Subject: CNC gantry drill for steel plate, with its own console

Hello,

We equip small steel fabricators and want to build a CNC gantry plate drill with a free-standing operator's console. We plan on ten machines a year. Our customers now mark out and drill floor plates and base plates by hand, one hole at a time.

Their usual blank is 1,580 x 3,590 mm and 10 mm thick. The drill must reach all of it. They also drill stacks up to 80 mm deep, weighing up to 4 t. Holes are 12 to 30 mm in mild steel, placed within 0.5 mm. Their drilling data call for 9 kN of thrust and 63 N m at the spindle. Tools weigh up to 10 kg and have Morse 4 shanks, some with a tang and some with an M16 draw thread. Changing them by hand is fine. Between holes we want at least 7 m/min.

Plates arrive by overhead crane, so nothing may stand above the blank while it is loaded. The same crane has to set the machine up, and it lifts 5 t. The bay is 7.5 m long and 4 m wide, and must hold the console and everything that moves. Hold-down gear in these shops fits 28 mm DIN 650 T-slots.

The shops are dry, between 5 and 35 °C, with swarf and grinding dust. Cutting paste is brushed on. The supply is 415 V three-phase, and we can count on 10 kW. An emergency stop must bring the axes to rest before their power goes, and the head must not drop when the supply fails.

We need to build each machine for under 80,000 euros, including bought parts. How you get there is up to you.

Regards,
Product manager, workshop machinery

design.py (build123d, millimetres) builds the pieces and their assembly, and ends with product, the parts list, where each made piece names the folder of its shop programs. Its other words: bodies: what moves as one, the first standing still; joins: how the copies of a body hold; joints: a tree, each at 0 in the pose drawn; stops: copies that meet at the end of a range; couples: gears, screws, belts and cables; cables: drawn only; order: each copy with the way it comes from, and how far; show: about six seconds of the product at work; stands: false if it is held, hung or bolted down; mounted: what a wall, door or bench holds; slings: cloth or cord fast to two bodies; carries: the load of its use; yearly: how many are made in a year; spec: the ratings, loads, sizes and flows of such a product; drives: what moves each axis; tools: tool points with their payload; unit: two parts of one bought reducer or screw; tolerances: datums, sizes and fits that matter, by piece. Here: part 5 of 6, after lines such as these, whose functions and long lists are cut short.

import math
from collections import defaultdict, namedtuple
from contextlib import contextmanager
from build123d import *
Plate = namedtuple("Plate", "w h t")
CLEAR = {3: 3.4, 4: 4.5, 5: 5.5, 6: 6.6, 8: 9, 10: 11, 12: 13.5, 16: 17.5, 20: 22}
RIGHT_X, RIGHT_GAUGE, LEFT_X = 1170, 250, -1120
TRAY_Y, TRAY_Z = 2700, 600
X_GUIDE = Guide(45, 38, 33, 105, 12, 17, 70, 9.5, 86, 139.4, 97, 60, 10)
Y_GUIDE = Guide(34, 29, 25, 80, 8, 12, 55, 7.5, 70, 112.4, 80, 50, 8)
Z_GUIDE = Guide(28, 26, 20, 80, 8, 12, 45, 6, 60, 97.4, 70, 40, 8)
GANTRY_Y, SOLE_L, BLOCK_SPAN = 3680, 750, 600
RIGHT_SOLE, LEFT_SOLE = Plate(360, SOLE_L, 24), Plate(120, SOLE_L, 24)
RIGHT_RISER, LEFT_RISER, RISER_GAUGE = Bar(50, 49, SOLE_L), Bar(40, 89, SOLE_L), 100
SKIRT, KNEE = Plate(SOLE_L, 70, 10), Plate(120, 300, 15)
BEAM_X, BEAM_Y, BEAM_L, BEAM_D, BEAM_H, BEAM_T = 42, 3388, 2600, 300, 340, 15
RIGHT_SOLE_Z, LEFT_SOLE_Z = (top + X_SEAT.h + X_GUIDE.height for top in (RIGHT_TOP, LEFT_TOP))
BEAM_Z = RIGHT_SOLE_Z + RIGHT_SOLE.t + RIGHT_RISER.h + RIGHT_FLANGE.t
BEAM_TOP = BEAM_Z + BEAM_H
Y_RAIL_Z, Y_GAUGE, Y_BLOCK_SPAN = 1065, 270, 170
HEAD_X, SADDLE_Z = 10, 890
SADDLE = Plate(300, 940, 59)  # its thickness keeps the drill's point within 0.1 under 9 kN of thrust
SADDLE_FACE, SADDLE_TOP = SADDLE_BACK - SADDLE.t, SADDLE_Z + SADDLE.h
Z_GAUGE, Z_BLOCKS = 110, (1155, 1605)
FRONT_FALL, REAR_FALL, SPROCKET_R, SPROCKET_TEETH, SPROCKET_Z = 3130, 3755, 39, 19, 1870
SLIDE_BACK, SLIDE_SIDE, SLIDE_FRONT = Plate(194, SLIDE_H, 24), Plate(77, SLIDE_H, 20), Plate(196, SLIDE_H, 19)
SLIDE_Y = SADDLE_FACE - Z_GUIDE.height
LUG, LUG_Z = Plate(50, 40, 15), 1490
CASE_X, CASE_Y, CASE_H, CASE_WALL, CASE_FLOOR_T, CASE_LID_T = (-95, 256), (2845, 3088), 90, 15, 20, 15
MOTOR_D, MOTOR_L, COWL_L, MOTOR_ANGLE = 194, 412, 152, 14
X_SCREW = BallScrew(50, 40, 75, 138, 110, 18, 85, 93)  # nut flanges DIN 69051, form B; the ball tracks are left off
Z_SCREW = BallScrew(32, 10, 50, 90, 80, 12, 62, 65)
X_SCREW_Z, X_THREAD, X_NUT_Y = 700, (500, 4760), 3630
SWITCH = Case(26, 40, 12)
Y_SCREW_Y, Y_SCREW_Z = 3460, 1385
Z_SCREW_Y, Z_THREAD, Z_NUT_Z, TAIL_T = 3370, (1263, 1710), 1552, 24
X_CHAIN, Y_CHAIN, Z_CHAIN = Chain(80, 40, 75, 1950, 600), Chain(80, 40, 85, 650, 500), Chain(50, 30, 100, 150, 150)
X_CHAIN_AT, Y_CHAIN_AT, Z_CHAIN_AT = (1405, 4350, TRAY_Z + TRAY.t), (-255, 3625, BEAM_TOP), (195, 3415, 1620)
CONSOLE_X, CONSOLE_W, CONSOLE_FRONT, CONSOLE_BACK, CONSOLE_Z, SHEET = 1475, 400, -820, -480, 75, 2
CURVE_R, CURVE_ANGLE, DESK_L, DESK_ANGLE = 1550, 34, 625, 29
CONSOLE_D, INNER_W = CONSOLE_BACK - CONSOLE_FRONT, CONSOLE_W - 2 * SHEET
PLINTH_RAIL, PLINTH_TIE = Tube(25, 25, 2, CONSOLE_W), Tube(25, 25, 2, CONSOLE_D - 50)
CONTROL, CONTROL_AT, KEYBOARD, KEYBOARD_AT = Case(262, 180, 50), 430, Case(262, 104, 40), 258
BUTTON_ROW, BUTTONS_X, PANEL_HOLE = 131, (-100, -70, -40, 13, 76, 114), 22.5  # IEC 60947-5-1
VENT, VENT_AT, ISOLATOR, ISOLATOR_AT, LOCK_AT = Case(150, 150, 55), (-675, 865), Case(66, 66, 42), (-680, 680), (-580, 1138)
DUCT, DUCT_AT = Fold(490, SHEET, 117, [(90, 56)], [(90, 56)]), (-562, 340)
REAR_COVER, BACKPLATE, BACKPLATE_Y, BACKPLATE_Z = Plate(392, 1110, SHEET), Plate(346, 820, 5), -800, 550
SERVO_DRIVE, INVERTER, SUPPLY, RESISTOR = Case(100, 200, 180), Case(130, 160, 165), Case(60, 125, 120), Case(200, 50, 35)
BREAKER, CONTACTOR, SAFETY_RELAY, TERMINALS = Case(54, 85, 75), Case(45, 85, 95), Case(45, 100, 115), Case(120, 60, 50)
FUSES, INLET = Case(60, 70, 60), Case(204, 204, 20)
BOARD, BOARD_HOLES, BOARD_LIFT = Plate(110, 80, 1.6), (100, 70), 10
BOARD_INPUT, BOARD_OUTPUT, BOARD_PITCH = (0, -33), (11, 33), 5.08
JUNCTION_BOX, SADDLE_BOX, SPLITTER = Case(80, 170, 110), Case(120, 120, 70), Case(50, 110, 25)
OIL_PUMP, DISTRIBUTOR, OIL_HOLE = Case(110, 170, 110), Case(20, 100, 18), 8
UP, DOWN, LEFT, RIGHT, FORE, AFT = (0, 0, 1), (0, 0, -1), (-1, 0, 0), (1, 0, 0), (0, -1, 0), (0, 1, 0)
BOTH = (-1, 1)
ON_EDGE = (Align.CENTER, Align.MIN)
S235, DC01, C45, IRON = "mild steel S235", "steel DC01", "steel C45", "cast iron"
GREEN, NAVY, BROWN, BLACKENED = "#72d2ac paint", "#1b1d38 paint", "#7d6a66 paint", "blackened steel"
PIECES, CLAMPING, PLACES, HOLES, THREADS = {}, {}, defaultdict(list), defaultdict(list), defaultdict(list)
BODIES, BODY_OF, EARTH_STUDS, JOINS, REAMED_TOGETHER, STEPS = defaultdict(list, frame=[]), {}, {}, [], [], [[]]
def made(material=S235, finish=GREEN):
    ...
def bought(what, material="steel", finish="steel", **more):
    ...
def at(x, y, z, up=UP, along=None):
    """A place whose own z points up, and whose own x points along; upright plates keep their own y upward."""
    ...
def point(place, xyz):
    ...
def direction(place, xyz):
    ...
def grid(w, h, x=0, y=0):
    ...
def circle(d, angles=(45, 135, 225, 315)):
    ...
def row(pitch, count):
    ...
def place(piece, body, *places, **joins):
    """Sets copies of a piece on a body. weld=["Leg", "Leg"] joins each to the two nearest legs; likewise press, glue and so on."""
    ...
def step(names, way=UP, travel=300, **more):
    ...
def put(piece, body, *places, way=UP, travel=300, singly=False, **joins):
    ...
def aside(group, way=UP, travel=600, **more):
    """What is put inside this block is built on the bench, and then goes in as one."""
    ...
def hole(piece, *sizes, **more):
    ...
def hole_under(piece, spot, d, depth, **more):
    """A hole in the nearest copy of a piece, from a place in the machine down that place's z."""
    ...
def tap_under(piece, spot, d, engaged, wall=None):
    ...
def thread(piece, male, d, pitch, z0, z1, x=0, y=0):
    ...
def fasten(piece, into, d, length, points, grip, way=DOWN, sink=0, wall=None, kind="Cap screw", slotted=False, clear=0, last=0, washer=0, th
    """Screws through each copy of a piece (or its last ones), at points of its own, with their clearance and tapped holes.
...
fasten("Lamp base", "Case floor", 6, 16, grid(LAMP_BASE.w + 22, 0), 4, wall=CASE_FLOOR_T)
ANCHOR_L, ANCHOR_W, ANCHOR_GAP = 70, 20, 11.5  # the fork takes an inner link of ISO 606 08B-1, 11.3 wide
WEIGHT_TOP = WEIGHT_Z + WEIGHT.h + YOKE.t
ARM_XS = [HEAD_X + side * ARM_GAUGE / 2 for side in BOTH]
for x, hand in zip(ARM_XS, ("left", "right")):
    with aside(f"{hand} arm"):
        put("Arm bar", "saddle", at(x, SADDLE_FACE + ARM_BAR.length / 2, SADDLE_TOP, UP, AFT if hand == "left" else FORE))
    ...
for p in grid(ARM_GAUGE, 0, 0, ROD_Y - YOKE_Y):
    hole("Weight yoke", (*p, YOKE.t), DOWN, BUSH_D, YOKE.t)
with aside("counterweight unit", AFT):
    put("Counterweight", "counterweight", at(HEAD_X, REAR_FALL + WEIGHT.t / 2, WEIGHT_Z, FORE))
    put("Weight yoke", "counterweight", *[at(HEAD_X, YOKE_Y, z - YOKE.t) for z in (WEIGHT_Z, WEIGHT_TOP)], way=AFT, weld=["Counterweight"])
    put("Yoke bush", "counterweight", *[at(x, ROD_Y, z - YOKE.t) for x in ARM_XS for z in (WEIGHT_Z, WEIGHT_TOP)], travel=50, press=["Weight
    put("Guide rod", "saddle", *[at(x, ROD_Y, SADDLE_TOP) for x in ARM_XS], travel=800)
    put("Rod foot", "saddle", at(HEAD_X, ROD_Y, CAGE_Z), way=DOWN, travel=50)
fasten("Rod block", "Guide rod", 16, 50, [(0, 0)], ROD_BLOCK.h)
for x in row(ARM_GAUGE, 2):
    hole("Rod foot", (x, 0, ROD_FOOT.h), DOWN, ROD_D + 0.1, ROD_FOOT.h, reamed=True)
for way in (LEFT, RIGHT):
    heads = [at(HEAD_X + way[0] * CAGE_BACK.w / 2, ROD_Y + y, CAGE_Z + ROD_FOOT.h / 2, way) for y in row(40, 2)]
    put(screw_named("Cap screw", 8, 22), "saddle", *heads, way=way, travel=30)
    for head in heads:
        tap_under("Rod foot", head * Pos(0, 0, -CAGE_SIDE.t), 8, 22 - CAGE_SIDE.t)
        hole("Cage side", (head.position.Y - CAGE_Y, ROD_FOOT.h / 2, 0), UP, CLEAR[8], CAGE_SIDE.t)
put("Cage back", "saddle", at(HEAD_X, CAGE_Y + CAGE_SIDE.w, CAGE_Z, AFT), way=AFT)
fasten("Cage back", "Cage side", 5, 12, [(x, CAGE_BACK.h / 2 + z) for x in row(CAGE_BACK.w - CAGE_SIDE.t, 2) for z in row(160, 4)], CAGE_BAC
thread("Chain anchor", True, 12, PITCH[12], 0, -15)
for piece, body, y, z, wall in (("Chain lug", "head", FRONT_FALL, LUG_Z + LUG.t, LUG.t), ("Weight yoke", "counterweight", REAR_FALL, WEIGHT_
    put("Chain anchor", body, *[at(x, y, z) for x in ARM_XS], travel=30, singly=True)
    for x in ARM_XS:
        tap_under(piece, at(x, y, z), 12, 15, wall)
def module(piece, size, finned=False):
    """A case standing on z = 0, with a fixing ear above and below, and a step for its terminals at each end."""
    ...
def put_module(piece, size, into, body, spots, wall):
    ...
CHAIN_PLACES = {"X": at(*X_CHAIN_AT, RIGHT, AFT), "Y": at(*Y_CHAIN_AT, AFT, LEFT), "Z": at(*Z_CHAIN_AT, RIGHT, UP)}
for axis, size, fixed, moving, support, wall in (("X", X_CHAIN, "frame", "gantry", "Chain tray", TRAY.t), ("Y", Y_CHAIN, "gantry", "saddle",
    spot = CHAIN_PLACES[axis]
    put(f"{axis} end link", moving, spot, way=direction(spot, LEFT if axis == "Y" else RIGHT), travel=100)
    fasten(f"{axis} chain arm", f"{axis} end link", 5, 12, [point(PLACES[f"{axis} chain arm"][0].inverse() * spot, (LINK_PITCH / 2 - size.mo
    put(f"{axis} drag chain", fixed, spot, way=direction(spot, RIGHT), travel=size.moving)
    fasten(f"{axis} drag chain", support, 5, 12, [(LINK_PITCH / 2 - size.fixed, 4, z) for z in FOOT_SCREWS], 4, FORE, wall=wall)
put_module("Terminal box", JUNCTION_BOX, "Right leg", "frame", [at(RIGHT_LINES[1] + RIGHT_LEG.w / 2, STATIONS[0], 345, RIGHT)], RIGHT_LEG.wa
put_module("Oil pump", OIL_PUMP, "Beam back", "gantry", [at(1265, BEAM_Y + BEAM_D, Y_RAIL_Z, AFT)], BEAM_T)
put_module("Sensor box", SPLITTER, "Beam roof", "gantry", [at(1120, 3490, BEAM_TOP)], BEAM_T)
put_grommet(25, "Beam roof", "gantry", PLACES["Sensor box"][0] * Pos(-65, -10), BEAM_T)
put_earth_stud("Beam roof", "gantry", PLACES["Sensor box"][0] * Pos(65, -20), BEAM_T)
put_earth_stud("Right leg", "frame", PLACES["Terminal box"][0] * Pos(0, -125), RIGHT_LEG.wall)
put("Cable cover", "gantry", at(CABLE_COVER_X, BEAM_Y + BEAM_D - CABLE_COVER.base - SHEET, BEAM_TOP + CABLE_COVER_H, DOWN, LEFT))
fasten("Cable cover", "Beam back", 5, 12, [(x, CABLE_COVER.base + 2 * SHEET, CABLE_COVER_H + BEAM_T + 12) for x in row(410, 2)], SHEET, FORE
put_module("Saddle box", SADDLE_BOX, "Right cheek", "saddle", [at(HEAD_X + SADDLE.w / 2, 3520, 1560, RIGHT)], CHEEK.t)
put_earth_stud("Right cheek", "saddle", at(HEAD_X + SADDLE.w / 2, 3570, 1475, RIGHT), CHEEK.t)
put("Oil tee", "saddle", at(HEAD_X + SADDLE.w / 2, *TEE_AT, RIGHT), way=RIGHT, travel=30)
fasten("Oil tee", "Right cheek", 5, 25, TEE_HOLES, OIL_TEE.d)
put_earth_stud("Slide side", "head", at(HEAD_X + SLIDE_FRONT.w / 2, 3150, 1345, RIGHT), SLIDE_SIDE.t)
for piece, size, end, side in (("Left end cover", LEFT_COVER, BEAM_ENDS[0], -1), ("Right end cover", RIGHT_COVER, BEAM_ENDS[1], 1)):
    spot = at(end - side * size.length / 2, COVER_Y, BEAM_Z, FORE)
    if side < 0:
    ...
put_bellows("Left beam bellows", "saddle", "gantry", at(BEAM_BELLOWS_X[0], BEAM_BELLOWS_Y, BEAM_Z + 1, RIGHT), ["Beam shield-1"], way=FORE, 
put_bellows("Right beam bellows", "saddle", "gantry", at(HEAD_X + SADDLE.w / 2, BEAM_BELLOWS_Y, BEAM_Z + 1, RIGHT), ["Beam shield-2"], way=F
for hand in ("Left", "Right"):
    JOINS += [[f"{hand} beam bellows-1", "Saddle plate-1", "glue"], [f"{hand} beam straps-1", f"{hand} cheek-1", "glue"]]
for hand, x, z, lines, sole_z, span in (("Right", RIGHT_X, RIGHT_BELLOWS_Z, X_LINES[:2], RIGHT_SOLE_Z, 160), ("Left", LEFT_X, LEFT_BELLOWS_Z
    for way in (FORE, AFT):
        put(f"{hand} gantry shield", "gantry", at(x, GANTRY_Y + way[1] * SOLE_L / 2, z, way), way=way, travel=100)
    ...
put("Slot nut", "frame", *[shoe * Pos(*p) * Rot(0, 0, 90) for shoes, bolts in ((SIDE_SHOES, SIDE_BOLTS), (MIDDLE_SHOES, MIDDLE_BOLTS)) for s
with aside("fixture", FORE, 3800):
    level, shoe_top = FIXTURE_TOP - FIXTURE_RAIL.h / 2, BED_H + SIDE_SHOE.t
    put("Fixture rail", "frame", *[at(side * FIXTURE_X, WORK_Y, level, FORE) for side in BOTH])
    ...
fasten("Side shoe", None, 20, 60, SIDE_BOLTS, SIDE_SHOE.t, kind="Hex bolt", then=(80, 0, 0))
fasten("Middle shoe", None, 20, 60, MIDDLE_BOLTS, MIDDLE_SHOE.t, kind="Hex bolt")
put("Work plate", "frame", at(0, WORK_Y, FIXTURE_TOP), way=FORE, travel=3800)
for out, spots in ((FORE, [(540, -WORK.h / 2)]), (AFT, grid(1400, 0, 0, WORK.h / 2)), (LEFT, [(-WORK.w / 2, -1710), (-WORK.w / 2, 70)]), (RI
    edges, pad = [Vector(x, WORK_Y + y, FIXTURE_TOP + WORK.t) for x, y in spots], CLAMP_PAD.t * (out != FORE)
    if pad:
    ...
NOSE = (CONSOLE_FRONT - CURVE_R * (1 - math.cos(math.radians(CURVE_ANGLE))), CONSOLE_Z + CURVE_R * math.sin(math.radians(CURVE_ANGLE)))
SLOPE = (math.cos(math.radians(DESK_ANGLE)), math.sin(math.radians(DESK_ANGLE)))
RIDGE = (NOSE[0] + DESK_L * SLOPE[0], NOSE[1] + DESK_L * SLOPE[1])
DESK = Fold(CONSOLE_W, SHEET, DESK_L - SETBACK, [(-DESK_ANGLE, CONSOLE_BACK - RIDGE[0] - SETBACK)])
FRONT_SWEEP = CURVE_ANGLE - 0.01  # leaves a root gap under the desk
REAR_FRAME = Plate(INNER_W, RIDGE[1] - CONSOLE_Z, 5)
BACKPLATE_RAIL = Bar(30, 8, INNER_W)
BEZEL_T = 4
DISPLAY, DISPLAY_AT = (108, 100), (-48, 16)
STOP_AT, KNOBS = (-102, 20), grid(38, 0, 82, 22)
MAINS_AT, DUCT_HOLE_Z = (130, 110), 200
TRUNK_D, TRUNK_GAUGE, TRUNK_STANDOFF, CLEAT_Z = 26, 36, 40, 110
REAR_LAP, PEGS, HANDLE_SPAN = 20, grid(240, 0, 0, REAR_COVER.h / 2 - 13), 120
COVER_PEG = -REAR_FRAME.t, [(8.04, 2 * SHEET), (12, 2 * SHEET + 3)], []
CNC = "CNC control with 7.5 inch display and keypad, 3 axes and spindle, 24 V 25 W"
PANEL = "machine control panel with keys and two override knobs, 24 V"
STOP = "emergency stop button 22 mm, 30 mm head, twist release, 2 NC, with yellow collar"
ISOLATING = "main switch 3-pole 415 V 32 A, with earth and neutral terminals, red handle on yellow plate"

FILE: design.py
def console_side(piece, windows):
    half = math.radians(CURVE_ANGLE / 2)
    with BuildPart() as part:
        with BuildSketch() as blank:
            with BuildLine():
                ThreePointArc(NOSE, (CONSOLE_FRONT - CURVE_R * (1 - math.cos(half)), CONSOLE_Z + CURVE_R * math.sin(half)), (CONSOLE_FRONT, CONSOLE_Z))
                Polyline((CONSOLE_FRONT, CONSOLE_Z), (CONSOLE_BACK, CONSOLE_Z), (CONSOLE_BACK, RIDGE[1]), RIDGE, NOSE)
            make_face()
            fillet(blank.vertices().sort_by_distance(RIDGE)[0], SHEET)
            for size, spot in windows:
                with Locations(spot):
                    RectangleRounded(size, size, 3, mode=Mode.SUBTRACT)
        extrude(amount=SHEET)
        drill(piece)
    return part.part


@made(DC01)
def make_console_left_side():
    return console_side("Console left side", [(VENT.w - 25, VENT_AT)])


@made(DC01)
def make_console_right_side():
    return console_side("Console right side", [(VENT.w - 25, VENT_AT), (ISOLATOR.w - 25, ISOLATOR_AT)])


@made(DC01)
def make_console_front():
    """Its hollow face starts on z = 0 at y = 0, and curves down."""
    with BuildPart() as part:
        with BuildSketch(Plane.XZ):
            Rectangle(INNER_W, SHEET, align=ON_EDGE)
        revolve(axis=Axis((0, 0, -CURVE_R), LEFT), revolution_arc=FRONT_SWEEP)
    return part.part


@made(DC01)
def make_console_desk():
    with BuildPart() as part:
        extrude(folded(DESK), amount=DESK.length / 2, both=True)
        with BuildSketch():
            for size, y in ((CONTROL, CONTROL_AT), (KEYBOARD, KEYBOARD_AT)):
                with Locations((0, y)):
                    RectangleRounded(size.w - 25, size.h - 25, 3)
        extrude(amount=SHEET, mode=Mode.SUBTRACT)
        drill("Console desk")
    return part.part

@made(DC01)
def make_console_floor():
    with BuildPart() as part:
        with BuildSketch():
            Rectangle(INNER_W, CONSOLE_D - SHEET - REAR_FRAME.t)
            RectangleRounded(INLET.w - 25, INLET.h - 25, 3, mode=Mode.SUBTRACT)
        extrude(amount=SHEET)
        drill("Console floor")
    return part.part


@made()
def make_console_rear_frame():
    with BuildPart() as part:
        with BuildSketch():
            Rectangle(REAR_FRAME.w, REAR_FRAME.h)
            RectangleRounded(REAR_COVER.w - 2 * REAR_LAP, REAR_COVER.h - 50, 10, mode=Mode.SUBTRACT)
        extrude(amount=REAR_FRAME.t)
        drill("Console rear frame")
    return part.part


@made(DC01)
def make_console_rear_cover():
    return plate("Console rear cover", REAR_COVER, corner=10)


@made()
def make_cover_peg():
    """The rear cover hangs behind its head while the screws are out"""
    return turned("Cover peg", COVER_PEG)


@bought("bow handle, 120 between its two M5 tapped holes", "aluminium", "black paint")
def make_cover_handle():
    with BuildPart() as part:
        block(HANDLE_SPAN + 14, 14, 0, 42)
        block(HANDLE_SPAN - 14, 14, 0, 32, mode=Mode.SUBTRACT)
        fillet([edge for edge in part.edges().filter_by(Axis.Y) if edge.center().Z > 1], 8)
        drill("Cover handle")
    return part.part


@made()
def make_plinth_rail():
    return tube("Plinth rail", PLINTH_RAIL)


@made()
def make_plinth_tie():
    return tube("Plinth tie", PLINTH_TIE)


CONSOLE_FOOT = 0, [(58, 10), (24, CONSOLE_Z - PLINTH_RAIL.h)], []
hole("Console foot", (0, 20, 0), UP, CLEAR[8], 10)  # for an M8 floor anchor, against tipping


@made()
def make_console_foot():
    return turned("Console foot", CONSOLE_FOOT)


@made(DC01)
def make_cable_duct():
    return bent("Cable duct", DUCT)


@made(DC01)
def make_duct_cap():
    return plate("Duct cap", Plate(DUCT.after[0][1] + 2 * SHEET, DUCT.base + 4 * SHEET, SHEET))


@made()
def make_backplate_rail():
    return bar("Backplate rail", BACKPLATE_RAIL)


@made("galvanised steel DX51D", "zinc steel")
def make_backplate():
    return plate("Backplate", BACKPLATE, corner=5)


@made("FR4", "green")
def make_relay_board():
    return plate("Relay board", BOARD)


@bought("nylon spacer sleeve 6 x 3.4 x 10", "PA6", "white plastic")
def make_board_spacer():
    with BuildPart() as part:
        boss(6, 0, BOARD_LIFT)
        bore(CLEAR[3], 0, BOARD_LIFT)
    return part.part


def bezel(size):
    """The front plate of a unit that sits in a cut-out, and its case behind the panel."""
    with BuildPart() as part:
        block(size.w, size.h, 0, BEZEL_T)
        fillet(part.edges().filter_by(Axis.Z), 4)
        block(size.w - 28, size.h - 28, -size.d, 0)
    return part.part


def keys(*fields):
    with BuildPart() as part:
        block(8, 10, BEZEL_T, BEZEL_T + 1.5, [(x + i, y + j) for x, y, across, down in fields for i in row(11, across) for j in row(15, down)])
    return part.part


@bought(CNC, "ABS", "#2c3350 plastic", grams=2600)
def make_control_unit():
    with BuildPart() as part:
        add(bezel(CONTROL))
        block(*DISPLAY, 1, BEZEL_T, [DISPLAY_AT], Mode.SUBTRACT)
        drill("Control unit")
    return part.part


@bought(CNC, "PC", "#0c0c1c plastic")
def make_control_display():
    with BuildPart() as part:
        block(*DISPLAY, 1, 3, [DISPLAY_AT])
    return part.part


@bought(CNC, "ABS", "#d5dae8 plastic")
def make_control_keys():
    return keys((-48, -56, 8, 1), (17, 16, 1, 7), (56, 28, 4, 6), (100, 28, 3, 6), (52, -52, 3, 3), (96, -58, 3, 2))


@bought(PANEL, "ABS", "#2c3350 plastic", grams=800)
def make_machine_panel():
    with BuildPart() as part:
        add(bezel(KEYBOARD))
        boss(6, BEZEL_T, BEZEL_T + 7, KNOBS)
        bore(22, -KEYBOARD.d, BEZEL_T, [STOP_AT])
        drill("Machine panel")
    return part.part


@bought(PANEL, "ABS", "#d5dae8 plastic")
def make_machine_keys():
    return keys((-60, -8, 3, 3), (-18, 0, 3, 4), (22, 0, 3, 4), (84, -26, 6, 1))


@bought(PANEL, "ABS", "black plastic")
def make_override_knob():
    with BuildPart() as part:
        boss(22, BEZEL_T, BEZEL_T + 8)
        block(6, 20, BEZEL_T + 8, BEZEL_T + 16)
        bore(6, BEZEL_T, BEZEL_T + 7)
    return part.part


def operator(d, height):
    """A head on a threaded neck for a 22.5 hole."""
    with BuildPart() as part:
        boss(d, 0, height)
        fillet(part.edges().sort_by(Axis.Z)[-1], 2)
        boss(22, -18, 0)
    return part.part


def push_button():
    with BuildPart() as part:
        add(operator(27, 9))
        boss(20, 9, 12)
    return part.part


@bought(STOP, "PA6", "#f0d040 plastic")
def make_stop_collar():
    with BuildPart() as part:
        boss(44, 0, 2)
        boss(22, -KEYBOARD.d - 20, 14)
    return part.part


@bought(STOP, "PA6", "#d02828 plastic")
def make_stop_button():
    with BuildPart() as part:
        boss(30, 14, 28)
        fillet(part.edges().sort_by(Axis.Z)[-1], 6)
    return part.part


@bought("push button 22 mm, green, 24 V", "PA6", "#1f9a60 plastic")
def make_start_button():
    return push_button()


@bought("push button 22 mm, red, 24 V", "PA6", "#d02828 plastic")
def make_hold_button():
    return push_button()


@bought("push button 22 mm, yellow, 24 V", "PA6", "#f0d040 plastic")
def make_reset_button():
    return push_button()


@bought("electronic handwheel, 100 pulses, 5 V, 22 mm fixing", "aluminium", "chrome")
def make_handwheel():
    with BuildPart() as part:
        add(operator(54, 10))
        boss(40, 10, 24)
        boss(9, 24, 40, [(0, -13)])
    return part.part


@bought("key switch 22 mm, 24 V", "zinc", "chrome")
def make_key_switch():
    with BuildPart() as part:
        add(operator(27, 10))
        block(2, 20, 10, 32)
    return part.part


@bought("twin push button 22 mm, on and off, 24 V", "PA6", "#b04a4a plastic")
def make_twin_button():
    with BuildPart() as part:
        add(operator(27, 4))
        block(34, 28, 0, 8)
        block(13, 22, 8, 11, grid(16, 0))
    return part.part


@bought("contact block with M22 fixing collar, 24 V", "PA6", "black plastic")
def make_contact_block():
    with BuildPart() as part:
        block(28, 36, -40, 0)
        bore(22, -20, 0)
    return part.part


@bought("filter fan 150 x 150, 24 V 5 W, 60 m3/h, reversible", "ABS", "white plastic", grams=450)
def make_filter_fan():
    with BuildPart() as part:
        add(bezel(VENT))
        block(VENT.w - 24, VENT.h - 4, BEZEL_T, 14)
        block(VENT.w - 4, VENT.h - 24, BEZEL_T, 14)
        block(VENT.w - 36, 5, -VENT.d, 14, [(0, y) for y in row(10, 11)], Mode.SUBTRACT)
        drill("Filter fan")
    return part.part


@bought("air inlet grille 204 x 204, with filter mat", "ABS", "white plastic", grams=300)
def make_inlet_grille():
    with BuildPart() as part:
        add(bezel(INLET))
        block(INLET.w - 36, 7, -INLET.d, BEZEL_T, [(0, y) for y in row(10, 17)], Mode.SUBTRACT)
        drill("Inlet grille")
    return part.part


@bought(ISOLATING, "PA6", "#f0d040 plastic")
def make_main_switch():
    with BuildPart() as part:
        add(bezel(ISOLATOR))
        block(6, 6, BEZEL_T, 14)
        drill("Main switch")
    return part.part


@bought(ISOLATING, "PA6", "#e03820 plastic")
def make_main_switch_handle():
    with BuildPart() as part:
        boss(42, BEZEL_T, 16)
        block(54, 12, 16, 34)
        block(6, 6, BEZEL_T, 14, mode=Mode.SUBTRACT)
    return part.part


@bought("cable gland M22 x 1.5 for 14 to 16 mm, with strain relief", "PA6", "black plastic")
def make_mains_gland():
    with BuildPart() as part:
        add(operator(30, 22))
        bore(16.2, -18, 22)
    return part.part


@bought("split twin cable cleat for two 26 mm bundles", "PA6", "black plastic")
def make_trunk_cleat():
    with BuildPart() as part:
        block(74, 24, 0, TRUNK_STANDOFF + 17)
        for x in row(TRUNK_GAUGE, 2):
            with Locations(at(x, 0, TRUNK_STANDOFF, FORE)):
                Cylinder(TRUNK_D / 2, 24, mode=Mode.SUBTRACT)
        drill("Trunk cleat")
    return part.part


@bought("hex lock nut M22 x 1.5", "PA6", "black plastic")
def make_panel_nut():
    with BuildPart() as part:
        extrude(hexagon(27, 0), amount=-6)
        bore(22, -6, 0)
    return part.part


@bought("AC servo drive 400 V 2 kW, 6 A, 18 A peak, with mains filter, screen clamps, brake output and safe torque off", "ABS", "#3c4450 plastic", grams=2600)
def make_servo_drive():
    return module("Servo drive", SERVO_DRIVE, finned=True)


@bought("frequency inverter 400 V 4 kW, 9.5 A, with mains filter, screen clamp, brake chopper and safe torque off", "ABS", "#3c4450 plastic", grams=2200)
def make_inverter():
    return module("Inverter", INVERTER, finned=True)


@bought("power supply 400 V to 24 V 10 A 240 W", "aluminium", "aluminium", grams=900)
def make_power_supply():
    return module("Power supply", SUPPLY, finned=True)


@bought("braking resistor 100 ohm 300 W, with thermostat and thermal fuse", "aluminium", "aluminium", grams=600)
def make_braking_resistor():
    return module("Braking resistor", RESISTOR)


@bought("circuit breaker 3-pole 415 V C 25 A", "PA6", "white plastic", grams=350)
def make_circuit_breaker():
    return module("Circuit breaker", BREAKER)


@bought("circuit breaker 3-pole 415 V C 16 A", "PA6", "white plastic", grams=350)
def make_drive_breaker():
    return module("Drive breaker", BREAKER)


@bought("circuit breaker 3-pole 415 V C 4 A", "PA6", "white plastic", grams=350)
def make_supply_breaker():
    return module("Supply breaker", BREAKER)


@bought("fused distribution terminals 24 V, six ways with return: 4 A, three of 2 A, two of 1 A", "PA6", "grey plastic", grams=150)
def make_fuse_terminals():
    return module("Fuse terminals", FUSES)


@bought("contactor 3-pole 415 V 32 A, 24 V coil, with mirror contact", "PA6", "grey plastic", grams=550)
def make_contactor():
    return module("Contactor", CONTACTOR)


@bought("safety relay, two channels, monitored reset, instant and 0.5 s delayed contacts, 24 V", "PA6", "#f0d040 plastic", grams=350)
def make_safety_relay():
    return module("Safety relay", SAFETY_RELAY)


@bought("terminal rail, 36 ways on two levels, with earth bar, 500 V 32 A", "PA6", "grey plastic", grams=400)
def make_terminal_rail():
    return module("Terminal rail", TERMINALS)


def put_in_cutout(pieces, size, into, spot, knobs=(), then=None):
    names = [name for piece in pieces for name in place(piece, "frame", spot)]
    step(names + place("Override knob", "frame", *[spot * Pos(*p) for p in knobs]), direction(spot, UP), 100)
    fasten(pieces[0], into, 4, 10, grid(size.w - 13, size.h - 13), BEZEL_T, wall=SHEET, last=1, then=then)


def put_in_hole(pieces, into, spot, nut="Contact block", then=None):
    if pieces[0] not in THREADS:
        thread(pieces[0], True, 22, 1.5, 0, -18)
    hole_under(into, spot, PANEL_HOLE, SHEET)
    step([name for piece in pieces for name in place(piece, "frame", spot)], direction(spot, UP), 150)
    step(place(nut, "frame", spot * Pos(0, 0, -SHEET)), path=[[v * 20 for v in direction(spot, DOWN)]] + ([list(then)] if then else []))


thread("Contact block", False, 22, 1.5, 0, -20)
thread("Panel nut", False, 22, 1.5, 0, -6)
thread("Stop collar", True, 22, 1.5, 0, -20)
thread("Machine panel", False, 22, 1.5, BEZEL_T, -KEYBOARD.d, *STOP_AT)
CONSOLE_LEFT, CONSOLE_RIGHT, CONSOLE_Y = CONSOLE_X - CONSOLE_W / 2, CONSOLE_X + CONSOLE_W / 2, CONSOLE_FRONT + CONSOLE_D / 2
desk = at(CONSOLE_X, *NOSE, (0, -SLOPE[1], SLOPE[0]), RIGHT)
backplate = at(CONSOLE_X, BACKPLATE_Y + BACKPLATE.t, BACKPLATE_Z, AFT)
GEAR = {  # on the backplate, as seen from behind
    "Drive breaker": (BREAKER, [(-40, 310), (-100, 310)]), "Supply breaker": (BREAKER, [(20, 310)]), "Fuse terminals": (FUSES, [(95, 310)]),
    "Servo drive": (SERVO_DRIVE, [(8 + x, 115) for x in row(SERVO_DRIVE.w + 12, 3)]), "Inverter": (INVERTER, [(-100, -125)]), "Power supply": (SUPPLY, [(12, -125)]),
    "Circuit breaker": (BREAKER, [(-142, -310)]), "Contactor": (CONTACTOR, [(-88, -310), (-38, -310)]), "Safety relay": (SAFETY_RELAY, [(14, -310)]), "Terminal rail": (TERMINALS, [(105, -310)])}
BOARD_AT, EARTH_AT, RESISTOR_AT = (112, -125), (147, -365), (56, 310)

with aside("console", RIGHT):
    plinth = CONSOLE_Z - PLINTH_RAIL.h / 2
    put("Plinth rail", "frame", *[at(x, y, plinth, RIGHT) for x, y in grid(0, CONSOLE_D - PLINTH_RAIL.w, CONSOLE_X, CONSOLE_Y)])
    put("Plinth tie", "frame", *[at(x, y, plinth, FORE) for x, y in grid(CONSOLE_W - PLINTH_TIE.w, 0, CONSOLE_X, CONSOLE_Y)], weld=["Plinth rail"] * 2)
    put("Console foot", "frame", *[at(x, y, 0, UP, RIGHT if y > CONSOLE_Y else LEFT) for x, y in grid(CONSOLE_W - PLINTH_TIE.w, CONSOLE_D - PLINTH_RAIL.w, CONSOLE_X, CONSOLE_Y)], way=DOWN, weld=["Plinth rail"])
    put("Console floor", "frame", at(CONSOLE_X, CONSOLE_Y + (SHEET - REAR_FRAME.t) / 2, CONSOLE_Z), weld=["Plinth rail"] * 2 + ["Plinth tie"] * 2)
    put("Console left side", "frame", at(CONSOLE_LEFT, 0, 0, RIGHT), way=LEFT, weld=["Console floor"])
    put("Console right side", "frame", at(CONSOLE_RIGHT - SHEET, 0, 0, RIGHT), way=RIGHT, weld=["Console floor"])
    sides = ["Console left side", "Console right side"]
    put("Backplate rail", "frame", *[backplate * Pos(0, side * (BACKPLATE.h / 2 - 15), -BACKPLATE.t - BACKPLATE_RAIL.h) for side in BOTH], way=AFT, weld=sides)
    put("Console front", "frame", at(CONSOLE_X, CONSOLE_FRONT, CONSOLE_Z, AFT), way=FORE, weld=sides + ["Console floor"])
    put("Console rear frame", "frame", at(CONSOLE_X, CONSOLE_BACK - REAR_FRAME.t, CONSOLE_Z + REAR_FRAME.h / 2, AFT), way=AFT, weld=sides + ["Console floor"])
    put("Console desk", "frame", desk, weld=sides + ["Console rear frame"])
    pegs = [PLACES["Console rear frame"][0] * Pos(*p, REAR_FRAME.t) for p in PEGS]
    put("Cover peg", "frame", *pegs, way=AFT, travel=20, press=["Console rear frame"])
    for p in PEGS:
        hole("Console rear frame", (*p, 0), UP, 8, REAR_FRAME.t, reamed=True)
        hole("Console rear cover", (*p, 0), UP, 13, SHEET)
    duct_depth = DUCT.after[0][1] + 2 * SHEET
    put("Cable duct", "frame", at(CONSOLE_LEFT - duct_depth, DUCT_AT[0] + DUCT.base / 2, DUCT_AT[1], RIGHT, UP), way=LEFT, weld=["Console left side"])
    put("Duct cap", "frame", at(CONSOLE_LEFT - duct_depth / 2, DUCT_AT[0], DUCT_AT[1] + DUCT.length / 2), way=LEFT, weld=["Cable duct", "Console left side"])
    put_grommet(80, "Console left side", "frame", at(CONSOLE_LEFT + SHEET, DUCT_AT[0], DUCT_HOLE_Z, RIGHT), SHEET)
    step(place("Trunk cleat", "frame", at(CONSOLE_LEFT, DUCT_AT[0], CLEAT_Z, LEFT)), path=[[0, 0, -35], [-100, 0, 0]])
    fasten("Console left side", "Trunk cleat", 5, 12, grid(TRUNK_GAUGE, 0, DUCT_AT[0], CLEAT_Z), SHEET, then=(60, 0, 60))
    put_earth_stud("Console floor", "frame", at(CONSOLE_X - 140, CONSOLE_Y - 30, CONSOLE_Z + SHEET), SHEET)
    put_in_cutout(["Inlet grille"], INLET, "Console floor", PLACES["Console floor"][0] * Pos(0, 0, SHEET), then=(0, 0, 150))
    with aside("switchgear", AFT):
        put("Backplate", "frame", backplate * Pos(0, 0, -BACKPLATE.t))
        for piece, (size, spots) in GEAR.items():
            put_module(piece, size, "Backplate", "frame", [backplate * Pos(*p) for p in spots], BACKPLATE.t)
        put_module("Braking resistor", RESISTOR, "Backplate", "frame", [backplate * at(*RESISTOR_AT, -BACKPLATE.t, DOWN)], BACKPLATE.t)  # on the far side, away from the drives
        put_earth_stud("Backplate", "frame", backplate * Pos(*EARTH_AT), BACKPLATE.t)
        board = backplate * Pos(*BOARD_AT)
        put("Board spacer", "frame", *[board * Pos(*p) for p in grid(*BOARD_HOLES)], way=AFT)
        put("Relay board", "frame", board * Pos(0, 0, BOARD_LIFT), way=AFT)
        fasten("Relay board", None, 3, 16, grid(*BOARD_HOLES), BOARD.t)
        for p in grid(*BOARD_HOLES):
            tap_under("Backplate", board * Pos(*p), 3, BACKPLATE.t, BACKPLATE.t)
    fasten("Backplate", "Backplate rail", 6, 12, grid(BACKPLATE.w - 40, BACKPLATE.h - 30), BACKPLATE.t, wall=BACKPLATE_RAIL.h)

    for piece, x in zip(("Start button", "Hold button", "Reset button", "Handwheel", "Key switch", "Twin button"), BUTTONS_X):
        put_in_hole([piece], "Console desk", desk * Pos(x, BUTTON_ROW, SHEET), then=direction(desk, (0, 150, 0)))
    put_in_cutout(["Control unit", "Control display", "Control keys"], CONTROL, "Console desk", desk * Pos(0, CONTROL_AT, SHEET))
    put_in_cutout(["Machine panel", "Machine keys"], KEYBOARD, "Console desk", desk * Pos(0, KEYBOARD_AT, SHEET), KNOBS)
    stop = desk * Pos(STOP_AT[0], KEYBOARD_AT + STOP_AT[1], SHEET + BEZEL_T)
    step(place("Stop collar", "frame", stop) + place("Stop button", "frame", stop), direction(desk, UP), 80)
    put_in_hole(["Key switch"], "Console left side", at(CONSOLE_LEFT, *LOCK_AT, LEFT), then=(60, 0, 0))
    put_in_hole(["Mains gland"], "Console floor", at(CONSOLE_X + MAINS_AT[0], CONSOLE_Y + MAINS_AT[1], CONSOLE_Z + SHEET), "Panel nut")
    # Both fans blow out, and draw 120 m3/h from the floor up past the drives: 450 W warm it by 12 K
    put_in_cutout(["Filter fan"], VENT, "Console left side", at(CONSOLE_LEFT, *VENT_AT, LEFT))
    put_in_cutout(["Filter fan"], VENT, "Console right side", at(CONSOLE_RIGHT, *VENT_AT, RIGHT))
    put_in_cutout(["Main switch", "Main switch handle"], ISOLATOR, "Console right side", at(CONSOLE_RIGHT, *ISOLATOR_AT, RIGHT))
    JOINS += [["Main switch handle-1", "Main switch-1", "press"], ["Machine keys-1", "Machine panel-1", "glue"]]
    JOINS += [[f"Override knob-{k}", "Machine panel-1", "press"] for k in (1, 2)]
    with aside("rear cover", AFT):
        put("Console rear cover", "frame", at(CONSOLE_X, CONSOLE_BACK, CONSOLE_Z + REAR_FRAME.h / 2, AFT))
        put_earth_stud("Console rear cover", "frame", at(CONSOLE_X - 60, CONSOLE_BACK, 160, FORE), SHEET)
        put("Cover handle", "frame", PLACES["Console rear cover"][0] * Pos(0, 300, SHEET), way=AFT, travel=50)
        fasten("Console rear cover", "Cover handle", 5, 12, [(x, 300, 0) for x in row(HANDLE_SPAN, 2)], SHEET, UP)
    fasten("Console rear cover", "Console rear frame", 5, 8, [(side * (REAR_COVER.w - REAR_LAP) / 2, z) for side in BOTH for z in row(350, 4)], SHEET, wall=REAR_FRAME.t)


# ---------------------------------------------------------------- chains, cables and oil lines

CABLES = []
BLACK, LIME, GREY, BLUE, TAN = "black rubber", "#2f8f4f rubber", "#55585f rubber", "#2a48b0 plastic", "#9a8468 rubber"


def on(body, *corners):
    return [(body, Vector(corner)) for corner in corners]


def cable(d, finish, *legs, radius=0):
    """Runs straight from corner to corner, with bends of three and a half diameters where there is room."""
    bodies, corners = zip(*[corner for leg in legs for corner in leg])
    spans = [b - a for a, b in zip(corners, corners[1:])]
    marks = [(bodies[0], corners[0], spans[0])]
    for k, (before, after) in enumerate(zip(spans, spans[1:]), 1):
        setback = (radius or 3.5 * d) * math.tan(math.radians(before.get_angle(after) / 2))
        setback = min(setback, before.length * (0.49 if k > 1 else 0.95), after.length * (0.49 if k < len(spans) - 1 else 0.95))
        marks += [(bodies[k], corners[k] - before.normalized() * setback, before), (bodies[k], corners[k] + after.normalized() * setback, after)][setback < 0.5:]
    marks.append((bodies[-1], corners[-1], spans[-1]))
    CABLES.append({"d": d, "finish": finish, "through": [[body, [round(v, 1) for v in spot], [round(v, 3) for v in way.normalized()]] for body, spot, way in marks]})


def through_chain(axis, size, fixed, moving, lane, layer=0):
    """layer: how far inside the chain's middle line it lies."""
    low, high, radius = size.h / 2 + layer, size.h / 2 + 2 * size.radius - layer, size.radius - layer
    reach = radius / math.cos(math.radians(15))
    bend = [(reach * math.sin(a), low + radius - reach * math.cos(a)) for a in map(math.radians, range(15, 180, 30))]
    spot = CHAIN_PLACES[axis]
    return on(fixed, *[point(spot, (x, y, lane)) for x, y in [(-size.fixed + 40, low), *bend]]) + on(moving, point(spot, (40 - size.moving, high, lane)))


def terminal(piece, across, end, lane, copy=0):
    """A wire's end on the upper or lower terminal step of a unit on the backplate, and its corner in a wiring lane."""
    size = GEAR[piece][0]
    return on("frame", *[point(PLACES[piece][copy], (across, end * 0.425 * size.h, z)) for z in (0.8 * size.d, lane)])


def board_terminal(block_at, way, lane):
    """A wire's end on one of the six ways of a terminal block of the relay board."""
    x, y = block_at[0] + (way - 3.5) * BOARD_PITCH, block_at[1]
    return on("frame", *[point(board, (x, y, z)) for z in (BOARD_LIFT + BOARD.t, lane)])


def behind(piece, x, y, depth, copy=0):
    """A wire's end on the back of a unit in the desk or a side."""
    return on("frame", *[point(PLACES[piece][copy], (x, y, -z)) for z in (depth, depth + 30)])


def wire(d, finish, start, end, *between):
    cable(d, finish, start, on("frame", *between), end[::-1])


def socket(piece, copy, body, length, which):
    return on(body, *[point(PLACES[piece][copy], (*SOCKETS[which], -length - z)) for z in (50, 0)])


def stud(into, rise):
    body, spot = EARTH_STUDS[into]
    return on(body, point(spot, (0, 0, rise)), point(spot, (0, 0, 5)))


def earth(*legs):
    """A protective conductor of 10 mm2."""
    cable(6, "#b8c828 plastic", *legs)

# Roller chains 08B-1 from the head over the idlers to the counterweight, each as a cord on the pitch line
for x in ARM_XS:
    crown = SPROCKET_Z + SPROCKET_R
    cable(10, BLACKENED, on("head", (x, FRONT_FALL, LUG_Z + LUG.t + ANCHOR_L)), on("saddle", (x, FRONT_FALL, crown), (x, REAR_FALL, crown)),
          on("counterweight", (x, REAR_FALL, WEIGHT_TOP + ANCHOR_L)), radius=SPROCKET_R)

# In the console: 415 V, five cores of 4 mm2 with earth
gland, switch_x = PLACES["Mains gland"][0].position, CONSOLE_RIGHT - 22
switch_half = (ISOLATOR.w - 28) / 2
cable(15, BLACK, on("frame", (CONSOLE_X - 50, -150, 8), (gland.X, CONSOLE_BACK + 100, 8), (gland.X, gland.Y, 8), (gland.X, gland.Y, 220), (switch_x, ISOLATOR_AT[0], 330), (switch_x, ISOLATOR_AT[0], ISOLATOR_AT[1] - switch_half)))
wire(12, BLACK, on("frame", (switch_x, ISOLATOR_AT[0] + switch_half, ISOLATOR_AT[1]), (switch_x, -570, ISOLATOR_AT[1])), terminal("Circuit breaker", 0, 1, 225))
wire(12, BLACK, terminal("Circuit breaker", -14, -1, 140), terminal("Contactor", 0, -1, 140))
wire(12, BLACK, terminal("Contactor", -10, 1, 150), terminal("Contactor", 0, 1, 150, 1))
wire(12, BLACK, terminal("Circuit breaker", 14, -1, 200), terminal("Supply breaker", 0, 1, 200))
for k in range(2):
    wire(12, BLACK, terminal("Contactor", 8 - 16 * k, -1, 198, 1), terminal("Drive breaker", 0, 1, 198, k))
# Behind the branch breakers: 2.5 mm2 to the drives, 0.75 mm2 to the power supply
wire(6, BLACK, terminal("Supply breaker", 0, -1, 215), terminal("Power supply", 0, -1, 215))
wire(10, BLACK, terminal("Drive breaker", 0, -1, 215, 1), terminal("Inverter", 0, 1, 215))
resistor_end = Vector(point(PLACES["Braking resistor"][0], (-RESISTOR.w / 2, 0, RESISTOR.d / 2)))
wire(6, BLACK, terminal("Inverter", -40, 1, 155), on("frame", resistor_end, (CONSOLE_RIGHT - 14, resistor_end.Y, resistor_end.Z)), (CONSOLE_RIGHT - 8, -640, 540), (CONSOLE_RIGHT - 14, resistor_end.Y, 560))
for into, across, lane, rise in (("Backplate", 52, 70, 70), ("Console floor", 57, 115, 50), ("Console rear cover", 44, 150, 50)):
    earth(terminal("Terminal rail", across, -1, lane), stud(into, rise))
# The supply's earth runs from its terminal on the main switch to the earth bar, and from there to each drive and the power supply
earth(on("frame", *[(switch_x + 12, y, ISOLATOR_AT[1] - 12) for y in (ISOLATOR_AT[0] + switch_half, -550)]), terminal("Terminal rail", -56, 1, 245)[::-1])
for k, (piece, across, copy) in enumerate((("Inverter", -25, 0), ("Servo drive", -40, 0), ("Power supply", 20, 0), ("Servo drive", -40, 1), ("Servo drive", -40, 2))):
    earth(terminal("Terminal rail", 8 * k - 46, 1, 235), terminal(piece, across, -1, 235, copy)[::-1])
for k in range(3):
    wire(10, BLACK, terminal("Drive breaker", 16 * k - 16, -1, 225), terminal("Servo drive", 0, 1, 225, k))
    wire(3, GREY, terminal("Safety relay", 4 * k - 4, 1, 210), terminal("Servo drive", -25, 1, 210, k))  # safe torque off
    wire(5, LIME, terminal("Servo drive", 25, 1, 195, k), behind("Control unit", 60 - 30 * k, 50, CONTROL.d))
wire(3, GREY, terminal("Safety relay", -8, 1, 190), terminal("Inverter", 25, 1, 190))  # safe torque off

# In the console: 24 V and signals
wire(6, BLUE, terminal("Power supply", 0, 1, 255), terminal("Fuse terminals", 0, -1, 255))
wire(5, BLUE, terminal("Fuse terminals", -5, 1, 110), behind("Control unit", -40, 50, CONTROL.d))
wire(5, BLUE, terminal("Fuse terminals", 15, 1, 240), board_terminal(BOARD_INPUT, 1.5, 240))
wire(4, BLUE, terminal("Fuse terminals", -15, 1, 265), terminal("Safety relay", 10, 1, 265))
wire(4, BLUE, terminal("Fuse terminals", 5, 1, 275), terminal("Terminal rail", 0, 1, 275))  # sensors
for k, across in enumerate((25, -25)):
    wire(3, BLUE, terminal("Fuse terminals", across, 1, 120), behind("Filter fan", 0, -57, VENT.d, k))
wire(5, GREY, terminal("Inverter", 40, 1, 275), behind("Control unit", 90, 50, CONTROL.d), (CONSOLE_X + 60, -522, 900))
wire(3, GREY, terminal("Safety relay", 18, 1, 145), board_terminal(BOARD_INPUT, 3, 145))  # K1: the stop circuit allows the brake to lift
wire(3, GREY, terminal("Servo drive", -25, -1, 200, 2), board_terminal(BOARD_INPUT, 4, 200))  # K2: the Z drive lifts it, only while it has torque
wire(5, GREY, board_terminal(BOARD_INPUT, 5.5, 280), behind("Control unit", -90, 50, CONTROL.d), (CONSOLE_X - 100, -517, 900))
wire(8, GREY, terminal("Terminal rail", 35, 1, 292), behind("Control unit", -65, 50, CONTROL.d), (CONSOLE_X - 80, -505, 900))
wire(6, GREY, board_terminal(BOARD_OUTPUT, 4.5, 120), terminal("Terminal rail", 20, 1, 120))  # pump and lamp
wire(4, GREY, board_terminal(BOARD_OUTPUT, 1.5, 190), terminal("Servo drive", 38, -1, 190, 2))  # to the brake cores of the Z motor's cable
for k in range(2):  # coil and mirror contact
    wire(4, GREY, terminal("Safety relay", 5 * k - 18, 1, 130), terminal("Contactor", 16, 1, 130, k))
wire(4, GREY, terminal("Safety relay", 0, -1, 300), behind("Stop collar", 0, 0, KEYBOARD.d + 20), (CONSOLE_X, -497, 920))
wire(3, GREY, terminal("Safety relay", -12, -1, 300), behind("Control unit", 105, 50, CONTROL.d), (CONSOLE_X + 20, -497, 920))  # stop input
wire(3, GREY, terminal("Safety relay", 12, -1, 300), behind("Contact block", 0, 10, 40, 2), (CONSOLE_X - 20, -497, 925), (CONSOLE_X - 40, BACKPLATE_Y, 980))  # reset
wire(5, GREY, behind("Control unit", 0, -50, CONTROL.d), behind("Machine panel", 0, 20, KEYBOARD.d))
wire(4, GREY, behind("Control unit", -100, 0, CONTROL.d), behind("Contact block", 0, 0, 40, len(BUTTONS_X)))
for k, x in enumerate(BUTTONS_X):
    wire(4, GREY, behind("Contact block", 0, 0, 40, k), behind("Machine panel", 0.8 * x, -25, KEYBOARD.d))

# Two bundles, power and signal, run down the duct, along the floor and up into the chain tray.
# Each motor and each encoder has one screened cable, unbroken from its drive to its plug; only 24 V is joined in the boxes
box = PLACES["Terminal box"][0].position
POWER, SIGNAL, INNER_LAYER = (1, 4), (-1, 5), 9  # a bundle's side of the cleat, and its number of cables


def in_bundle(bundle, seat, piece, across, copy=0):
    """From a unit's lower terminals, beside the bundle's middle line, to the top of the front right leg."""
    side, count = bundle
    y, x, fall, low = DUCT_AT[0] + side * TRUNK_GAUGE / 2, RIGHT_OUTSIDE + 16, CONSOLE_LEFT - TRUNK_STANDOFF, TRUNK_D / 2
    lane, rise, top = x + 10 + side * 15, 5 - side * 15, 670 + side * 15  # side by side on the floor, one before the other up the leg
    middle = [Vector(p) for p in ((CONSOLE_X, y, DUCT_HOLE_Z), (fall, y, DUCT_HOLE_Z), (fall, y, low), (fall + side * 15, -370, low), (lane, -150, low), (lane, rise, low), (x, rise, 250), (x, rise, top), (x, box.Y, top))]
    ways = [(b - a).normalized() for a, b in zip(middle, middle[1:])]
    corners = [middle[0] + (0, *circle(15, [360 * seat / count])[0])]
    for corner, before, after in zip(middle[1:], ways, ways[1:] + ways[-1:]):
        corners.append(corners[-1] + before * ((corner - corners[-1]).dot(before + after) / before.dot(before + after)))
    start = terminal(piece, across, -1, corners[0].Y - backplate.position.Y, copy)
    drop = [(start[1][1].X, corners[0].Y, corners[0].Z)] * (piece != "Terminal rail")
    return start + on("frame", *drop, *corners[1:])


def from_drive(axis, encoder):
    return in_bundle(SIGNAL, axis, "Servo drive", 0, axis) if encoder else in_bundle(POWER, axis, "Servo drive", 25, axis)


def to_beam(lane, layer=0):
    """Along the tray, through the X chain, and round the beam's right end onto its roof."""
    x, z = X_CHAIN_AT[0] + lane, X_CHAIN_AT[2] + X_CHAIN.h / 2
    y, roof = Y_CHAIN_AT[1] - lane, BEAM_TOP + Y_CHAIN.h / 2 + layer
    return (on("frame", (x, 400, z + layer)) + through_chain("X", X_CHAIN, "frame", "gantry", lane, layer)
            + on("gantry", (x, y, z + 2 * X_CHAIN.radius - layer), (x + 20, y, 1020), (x, y, 1170), (BEAM_ENDS[1] + 12, y, roof)))


def y_chain(lane, layer=0):
    return through_chain("Y", Y_CHAIN, "gantry", "saddle", -lane, layer)


def into_carrier(lane, across, up):
    """Out of the Y chain, and back in a loop through the right cheek's grommet, so far off its middle."""
    y, z = CABLE_HOLE_AT[0] + across, CABLE_HOLE_AT[1] + up
    return y_chain(lane) + on("saddle", (LOOP_X, Y_CHAIN_AT[1] - lane, UNDER_STEP), (LOOP_X, y, z), (CHEEK_X[1] - 40, y, z))


def z_chain(lane, down_to):
    x, y = Z_CHAIN_AT[0] + lane, Z_CHAIN_AT[1] - Z_CHAIN.h / 2
    return on("saddle", (x, y, UNDER_STEP + 18)) + through_chain("Z", Z_CHAIN, "saddle", "head", lane) + on("head", (x, y - 2 * Z_CHAIN.radius, down_to))


UNDER_STEP, LANES = BEAM_TOP + Y_CHAIN.h / 2 + 2 * Y_CHAIN.radius, row(10.6, 6)
LOOP_X = Y_CHAIN_AT[0] + Y_CHAIN.moving + 42
OIL_LANE, EARTH_LANE, LAMP_LANE, MOTOR_LANE = -14, -7, 1, 11  # in the Z chain
for which, (d, finish) in enumerate(((10, BLACK), (8, LIME))):
    x, end = RIGHT_OUTSIDE + 10 + 12 * which, socket("Servo case", 0, "frame", SERVO_L, which)
    plug, turn = end[0][1], X_MOTOR_Y + 150 + 15 * which
    cable(d, finish, from_drive(0, which), on("frame", (x, 400, TRAY_Z + 22), (x, turn, TRAY_Z + 22), (x, turn, 310), (plug.X, turn, 310), (plug.X, plug.Y, 310)), end)
    lane, end = LANES[5 * which], socket("Servo case", 1, "saddle", SERVO_L, which)
    plug, y, z = end[0][1], CABLE_HOLE_AT[0] - 7 * BOTH[which], CABLE_HOLE_AT[1] + 7
    cable(d, finish, from_drive(1, which), to_beam(lane), into_carrier(lane, -7 * BOTH[which], 7), on("saddle", (plug.X, y, z)), end)
    lane, end = LANES[1 + 3 * which], socket("Brake servo case", 0, "saddle", BRAKE_SERVO_L, 1 - which)
    cable(d, finish, from_drive(2, which), to_beam(lane), into_carrier(lane, -7 * BOTH[which], -7), on("saddle", end[0][1] - (0, 0, 10)), end[1:])

motor_box, lane = Vector(point(motor, (MOTOR_D / 2, -50, 130 + COWL_L - MOTOR_L))), LANES[2]
cable(10, BLACK, in_bundle(POWER, 3, "Inverter", 10), to_beam(lane), y_chain(lane), on("saddle", (LOOP_X + 14, Y_CHAIN_AT[1] - lane, UNDER_STEP), (LOOP_X + 14, Y_SCREW_Y + 70, UNDER_STEP + 18)),
      z_chain(MOTOR_LANE, 1400), on("head", motor_box + (0, 60, 0), motor_box))

# Protective conductors, from stud to stud: earth bar, frame, gantry, saddle, head
leg, beam, cheek_stud = stud("Right leg", 35), stud("Beam roof", 45), stud("Right cheek", 28)
y, roof = Y_CHAIN_AT[1] - LANES[1], BEAM_TOP + Y_CHAIN.h / 2
trunk = in_bundle(SIGNAL, 3, "Terminal rail", -50)[:-2]
earth(trunk[:-1], on("frame", (trunk[-1][1].X, trunk[-1][1].Y, leg[0][1].Z)), leg)
earth(leg[::-1], on("frame", (box.X + 60, 290, leg[0][1].Z)), to_beam(LANES[1], INNER_LAYER), on("gantry", (beam[0][1].X, y, beam[0][1].Z)), beam)
earth(beam[::-1], on("gantry", (beam[0][1].X - 40, y, roof + INNER_LAYER)), y_chain(LANES[1], INNER_LAYER), on("saddle", (LOOP_X, y, UNDER_STEP - INNER_LAYER)), stud("Right cheek", LOOP_X - HEAD_X - SADDLE.w / 2))
earth(cheek_stud[::-1], z_chain(EARTH_LANE, 1380), stud("Slide side", 35))

# 24 V to the frame, the gantry and the saddle: sensors, oil pump and lamp
trunk = in_bundle(SIGNAL, 4, "Terminal rail", -30)
cable(10, TAN, trunk, on("frame", (trunk[-1][1].X, box.Y, box.Z + JUNCTION_BOX.h / 2)))
beam_box, saddle_box = PLACES["Sensor box"][0].position, PLACES["Saddle box"][0].position
lane, half = LANES[3], SPLITTER.w / 2
y, glands = Y_CHAIN_AT[1] - lane, saddle_box + (36, 0, -SADDLE_BOX.h / 2)
cable(9, GREY, on("frame", box + (40, JUNCTION_BOX.w / 2, 60), box + (40, 110, 60)), to_beam(lane), on("gantry", (beam_box.X + 110, y, roof), beam_box + (half + 45, 40, 10), beam_box + (half, 40, 10)))
cable(8, GREY, on("gantry", beam_box + (-half, 40, 10), beam_box + (-half - 45, 40, 10), (beam_box.X - 200, y, roof)), y_chain(lane),
      on("saddle", (LOOP_X + 12, y, UNDER_STEP), (LOOP_X + 12, y, saddle_box.Z - 25), (glands.X, y, saddle_box.Z), (glands.X, saddle_box.Y + SADDLE_BOX.w / 2, saddle_box.Z)))
pump = PLACES["Oil pump"][0].position
cable(5, GREY, on("gantry", beam_box + (0, 25, SPLITTER.d), beam_box + (0, 25, 60), (pump.X, pump.Y + 45, BEAM_TOP + 60), pump + (0, 45, OIL_PUMP.h / 2)))
lamp_side = Vector(point(lamp, (LAMP_BASE.w / 2, 0, 65)))
cable(7, BLACK, on("saddle", glands, (glands.X, glands.Y, UNDER_STEP + 20)), z_chain(LAMP_LANE, 1350),
      on("head", (CASE_X[1] + 10, 3080, 1350), (CASE_X[1] + 10, 2860, 1350), lamp_side + (70, 0, 45), lamp_side + (25, 0, 0), lamp_side))
for k in range(3):
    x_sensor, y_sensor, z_sensor = (Vector(point(PLACES["Proximity sensor"][k + 3 * axis], (0, -SWITCH.h / 2, SWITCH.d / 2))) for axis in range(3))
    x, y, z, entry = x_sensor.X, x_sensor.Y + (80, -40, -40)[k], 490 - 7 * k, box.Z - 30 * k
    cable(4, GREY, on("frame", x_sensor, (x, x_sensor.Y, 620), (x, y, 620), (x, y, z), (x, 260, z), (x, 260, entry), (box.X + 40, 260, entry), (box.X + 40, box.Y + JUNCTION_BOX.w / 2, entry)))
    y, z = beam_box.Y - 16 + 6 * k, y_sensor.Z - 30
    cable(4, GREY, on("gantry", y_sensor, (y_sensor.X, y_sensor.Y, z), (y_sensor.X, y + 55, z), (beam_box.X - 120, y + 55, z + 30), (beam_box.X - 65, y, Y_RAIL_Z + 80),
                      (beam_box.X - 65, y, BEAM_TOP + 14), (beam_box.X - half, y, BEAM_TOP + 14)))
    side, x, z = z_sensor + (SWITCH.w / 2, 0, SWITCH.h / 2), saddle_box.X + 5, saddle_box.Z + 25 * k - 10
    cable(4, GREY, on("saddle", side, (x, side.Y, side.Z), (x, side.Y, z), (x, Z_CHAIN_AT[1] + 8, z), (x + 12, saddle_box.Y - SADDLE_BOX.w / 2, z)))

# Oil lines: the pump feeds five distributors, which meter to all fourteen blocks and the X and Z nuts. Drawn as cables, without their bores


def oil(body, *corners):
    cable(4, "copper", on(body, *corners))


def port(distributor, k, rise=16):
    return [Vector(point(distributor, (0, PORTS[k], DISTRIBUTOR.d + PORT_H + z))) for z in (0, rise)]


def main_port(distributor, end, reach=25):
    return [Vector(point(distributor, (0, end * (DISTRIBUTOR.h / 2 + y), DISTRIBUTOR.d / 2))) for y in (reach, 0)]


def tee_port(k, reach):
    return [Vector(point(PLACES["Oil tee"][0] * TEE_PORTS[k], (0, 0, PORT_H + z))) for z in (0, reach)]


def oil_way(piece, spot, thickness, rise, beyond=3):
    """Down through a hole in a plate, to the port in the top of a block's end cap."""
    hole_under(piece, spot, OIL_HOLE, thickness)
    return [Vector(point(spot, (0, 0, z))) for z in (rise, -thickness - beyond)]


def end_cap(guide):
    return (guide.block_l + guide.steel_l) / 4


OVER = DISTRIBUTOR.d + PORT_H + 16
outlets = [pump + (x, 60, -OIL_PUMP.h / 2) for x in (-30, 0, 30)]
(right,), (left,), (head,), deck = DISTRIBUTORS["Right sole"], DISTRIBUTORS["Left riser"], DISTRIBUTORS["Slide back"], RIGHT_SOLE_Z + RIGHT_SOLE.t
oil("gantry", outlets[1], outlets[1] - (0, 0, 50), *main_port(right, -1))
crossing = [port(right, k)[1].Y for k in (2, 3, 4)]
for y in crossing:
    hole_under("Right riser", at(RIGHT_X + (RISER_GAUGE + RIGHT_RISER.w) / 2, y, deck + OVER - 12, RIGHT), OIL_HOLE, RIGHT_RISER.w)
for k, x, y, beyond in ((0, RIGHT_LINES[1], -1, 3), (5, RIGHT_LINES[1], 1, 3), (3, RIGHT_LINES[0], -1, 3), (4, RIGHT_LINES[0], 1, 3), (2, RIGHT_X, 0, RIGHT_SOLE_Z - X_SCREW_Z - X_SCREW.flats / 2)):
    y, start = GANTRY_Y + y * (BLOCK_SPAN / 2 - end_cap(X_GUIDE)) if y else X_NUT_Y + X_SCREW.flange_t / 2, port(right, k)
    across = [(v, start[1].Y, deck + OVER - 12) for v in (RIGHT_LINES[1] - 30, x)] * (x < RIGHT_LINES[1])
    oil("gantry", *start, *across, *oil_way("Right sole", at(x, y, deck), RIGHT_SOLE.t, OVER - 12 * bool(across), beyond))

inlet, back = main_port(left, 1, 40), BEAM_Y + BEAM_D + 3
for x in (RIGHT_X, LEFT_X):
    hole_under("Knee", at(x + KNEE.t / 2, back + 17, BEAM_Z + 40, RIGHT), OIL_HOLE, KNEE.t)
oil("gantry", outlets[0], *[(x, y, BEAM_Z + 40) for x, y in ((outlets[0].X, outlets[0].Y), (RIGHT_X + 30, back + 17), (RIGHT_X - 30, back + 17), (RIGHT_X - 80, back),
                                                            (LEFT_X + 60, back), (LEFT_X + 25, back + 17), (LEFT_X - 60, back + 17))], (LEFT_X - 60, inlet[0].Y, inlet[0].Z), *inlet)
for k, end in ((0, -1), (5, 1)):  # the left blocks have their ports at the side
    start, y, z = port(left, k, 30), GANTRY_Y + end * (BLOCK_SPAN / 2 - end_cap(X_GUIDE)), LEFT_SOLE_Z - 16
    oil("gantry", *start, (start[1].X, y, start[1].Z), (start[1].X, y, z), (LEFT_X - X_GUIDE.block_w / 2 + 1, y, z))

for distributor, side in zip(DISTRIBUTORS["Saddle plate"], BOTH):
    for k, end in ((0, -1), (5, 1)):
        spot = at(HEAD_X + side * (Y_BLOCK_SPAN / 2 + end_cap(Y_GUIDE)), SADDLE_FACE, Y_RAIL_Z + end * Y_GAUGE / 2, FORE)
        oil("saddle", *port(distributor, k), *oil_way("Saddle plate", spot, SADDLE.t, OVER))
left, right = DISTRIBUTORS["Saddle plate"]
link = [[main_port(spot, 1)[1], *oil_way("Saddle plate", spot * Pos(0, DISTRIBUTOR.h / 2 + 35), SADDLE.t, DISTRIBUTOR.d, 16)] for spot in (right, left)]
oil("saddle", *link[0], *link[1][::-1])

# The main line forks at the tee, ahead of all metering valves: to the saddle's two distributors, and to the head's
y, x = Y_CHAIN_AT[1] - LANES[4], HEAD_X + SADDLE.w / 2 + 5
feed, to_saddle, to_head, inlet = tee_port(0, 140), tee_port(1, 120), tee_port(2, 30), main_port(right, -1)
cable(4, BLACK, on("gantry", outlets[2], outlets[2] - (0, 0, 25), outlets[2] + (45, 0, -25), (outlets[2].X + 45, outlets[2].Y, roof + INNER_LAYER), (outlets[2].X + 45, y, roof + INNER_LAYER)),
      y_chain(LANES[4], INNER_LAYER), on("saddle", (LOOP_X - 15, y, UNDER_STEP - INNER_LAYER), (LOOP_X - 15, y - 60, UNDER_STEP - INNER_LAYER), *feed[::-1]))
cable(4, BLACK, on("saddle", *to_saddle, (x, to_saddle[1].Y, inlet[0].Z), *inlet))
inlet = main_port(head, -1)
hose = z_chain(OIL_LANE, inlet[0].Z)
hole_under("Slide side", at(HEAD_X + SLIDE_FRONT.w / 2, inlet[0].Y, inlet[0].Z, RIGHT), OIL_HOLE, SLIDE_SIDE.t)
cable(4, BLACK, on("saddle", *to_head, (hose[0][1].X, hose[0][1].Y, to_head[1].Z)), hose, on("head", (x - 25, inlet[0].Y, inlet[0].Z), *inlet))
for k, side, z in ((0, -1, Z_BLOCKS[0] + end_cap(Z_GUIDE)), (1, 1, Z_BLOCKS[0] + end_cap(Z_GUIDE)), (3, -1, Z_BLOCKS[1] - end_cap(Z_GUIDE)), (4, 1, Z_BLOCKS[1] - end_cap(Z_GUIDE))):
    oil("head", *port(head, k), *oil_way("Slide back", at(HEAD_X + side * Z_GAUGE / 2, BOX_Y, z, FORE), SLIDE_BACK.t, OVER))
oil("head", *port(head, 5), *oil_way("Slide back", at(HEAD_X, BOX_Y, Z_NUT_Z + 3, FORE), SLIDE_BACK.t, OVER, Z_SCREW_Y - Z_SCREW.flats / 2 - SLIDE_Y))


if __name__ == "__main__":
    assembly = Compound(children=[
        *copies("Bed base", make_bed_base()),  # Bed base
        *copies("Levelling foot", make_levelling_foot()),  # Levelling foot
        *copies("Slot plate", make_slot_plate()),  # Slot plate
        *copies("Slot nut", make_slot_nut()),  # Slot nut
        *copies("Right foot", make_right_foot()),  # Right foot
        *copies("Right leg", make_right_leg()),  # Right leg
        *copies("Leg tie", make_leg_tie()),  # Leg tie
        *copies("Foot gusset", make_foot_gusset()),  # Foot gusset
        *copies("Brace", make_brace()),  # Brace
        *copies("Right chord", make_right_chord()),  # Right chord
        *copies("Cross tube", make_cross_tube()),  # Cross tube
        *copies("Bulkhead", make_bulkhead()),  # Bulkhead
        *copies("Bearing bridge", make_bearing_bridge()),  # Bearing bridge

        *copies("Right chord cap", make_right_chord_cap()),  # Right chord cap
        *copies("X rail seat", make_x_rail_seat()),  # X rail seat
        *copies("Arm pad", make_arm_pad()),  # Arm pad
        *copies("Tie web", make_tie_web()),  # Tie web
        *copies("Node plate", make_node_plate()),  # Node plate
        *copies("Tie plate", make_tie_plate()),  # Tie plate
        *copies("Tall gusset", make_tall_gusset()),  # Tall gusset
        *copies("Chain tray", make_chain_tray()),  # Chain tray
        *copies("Left foot", make_left_foot()),  # Left foot
        *copies("Left post", make_left_post()),  # Left post
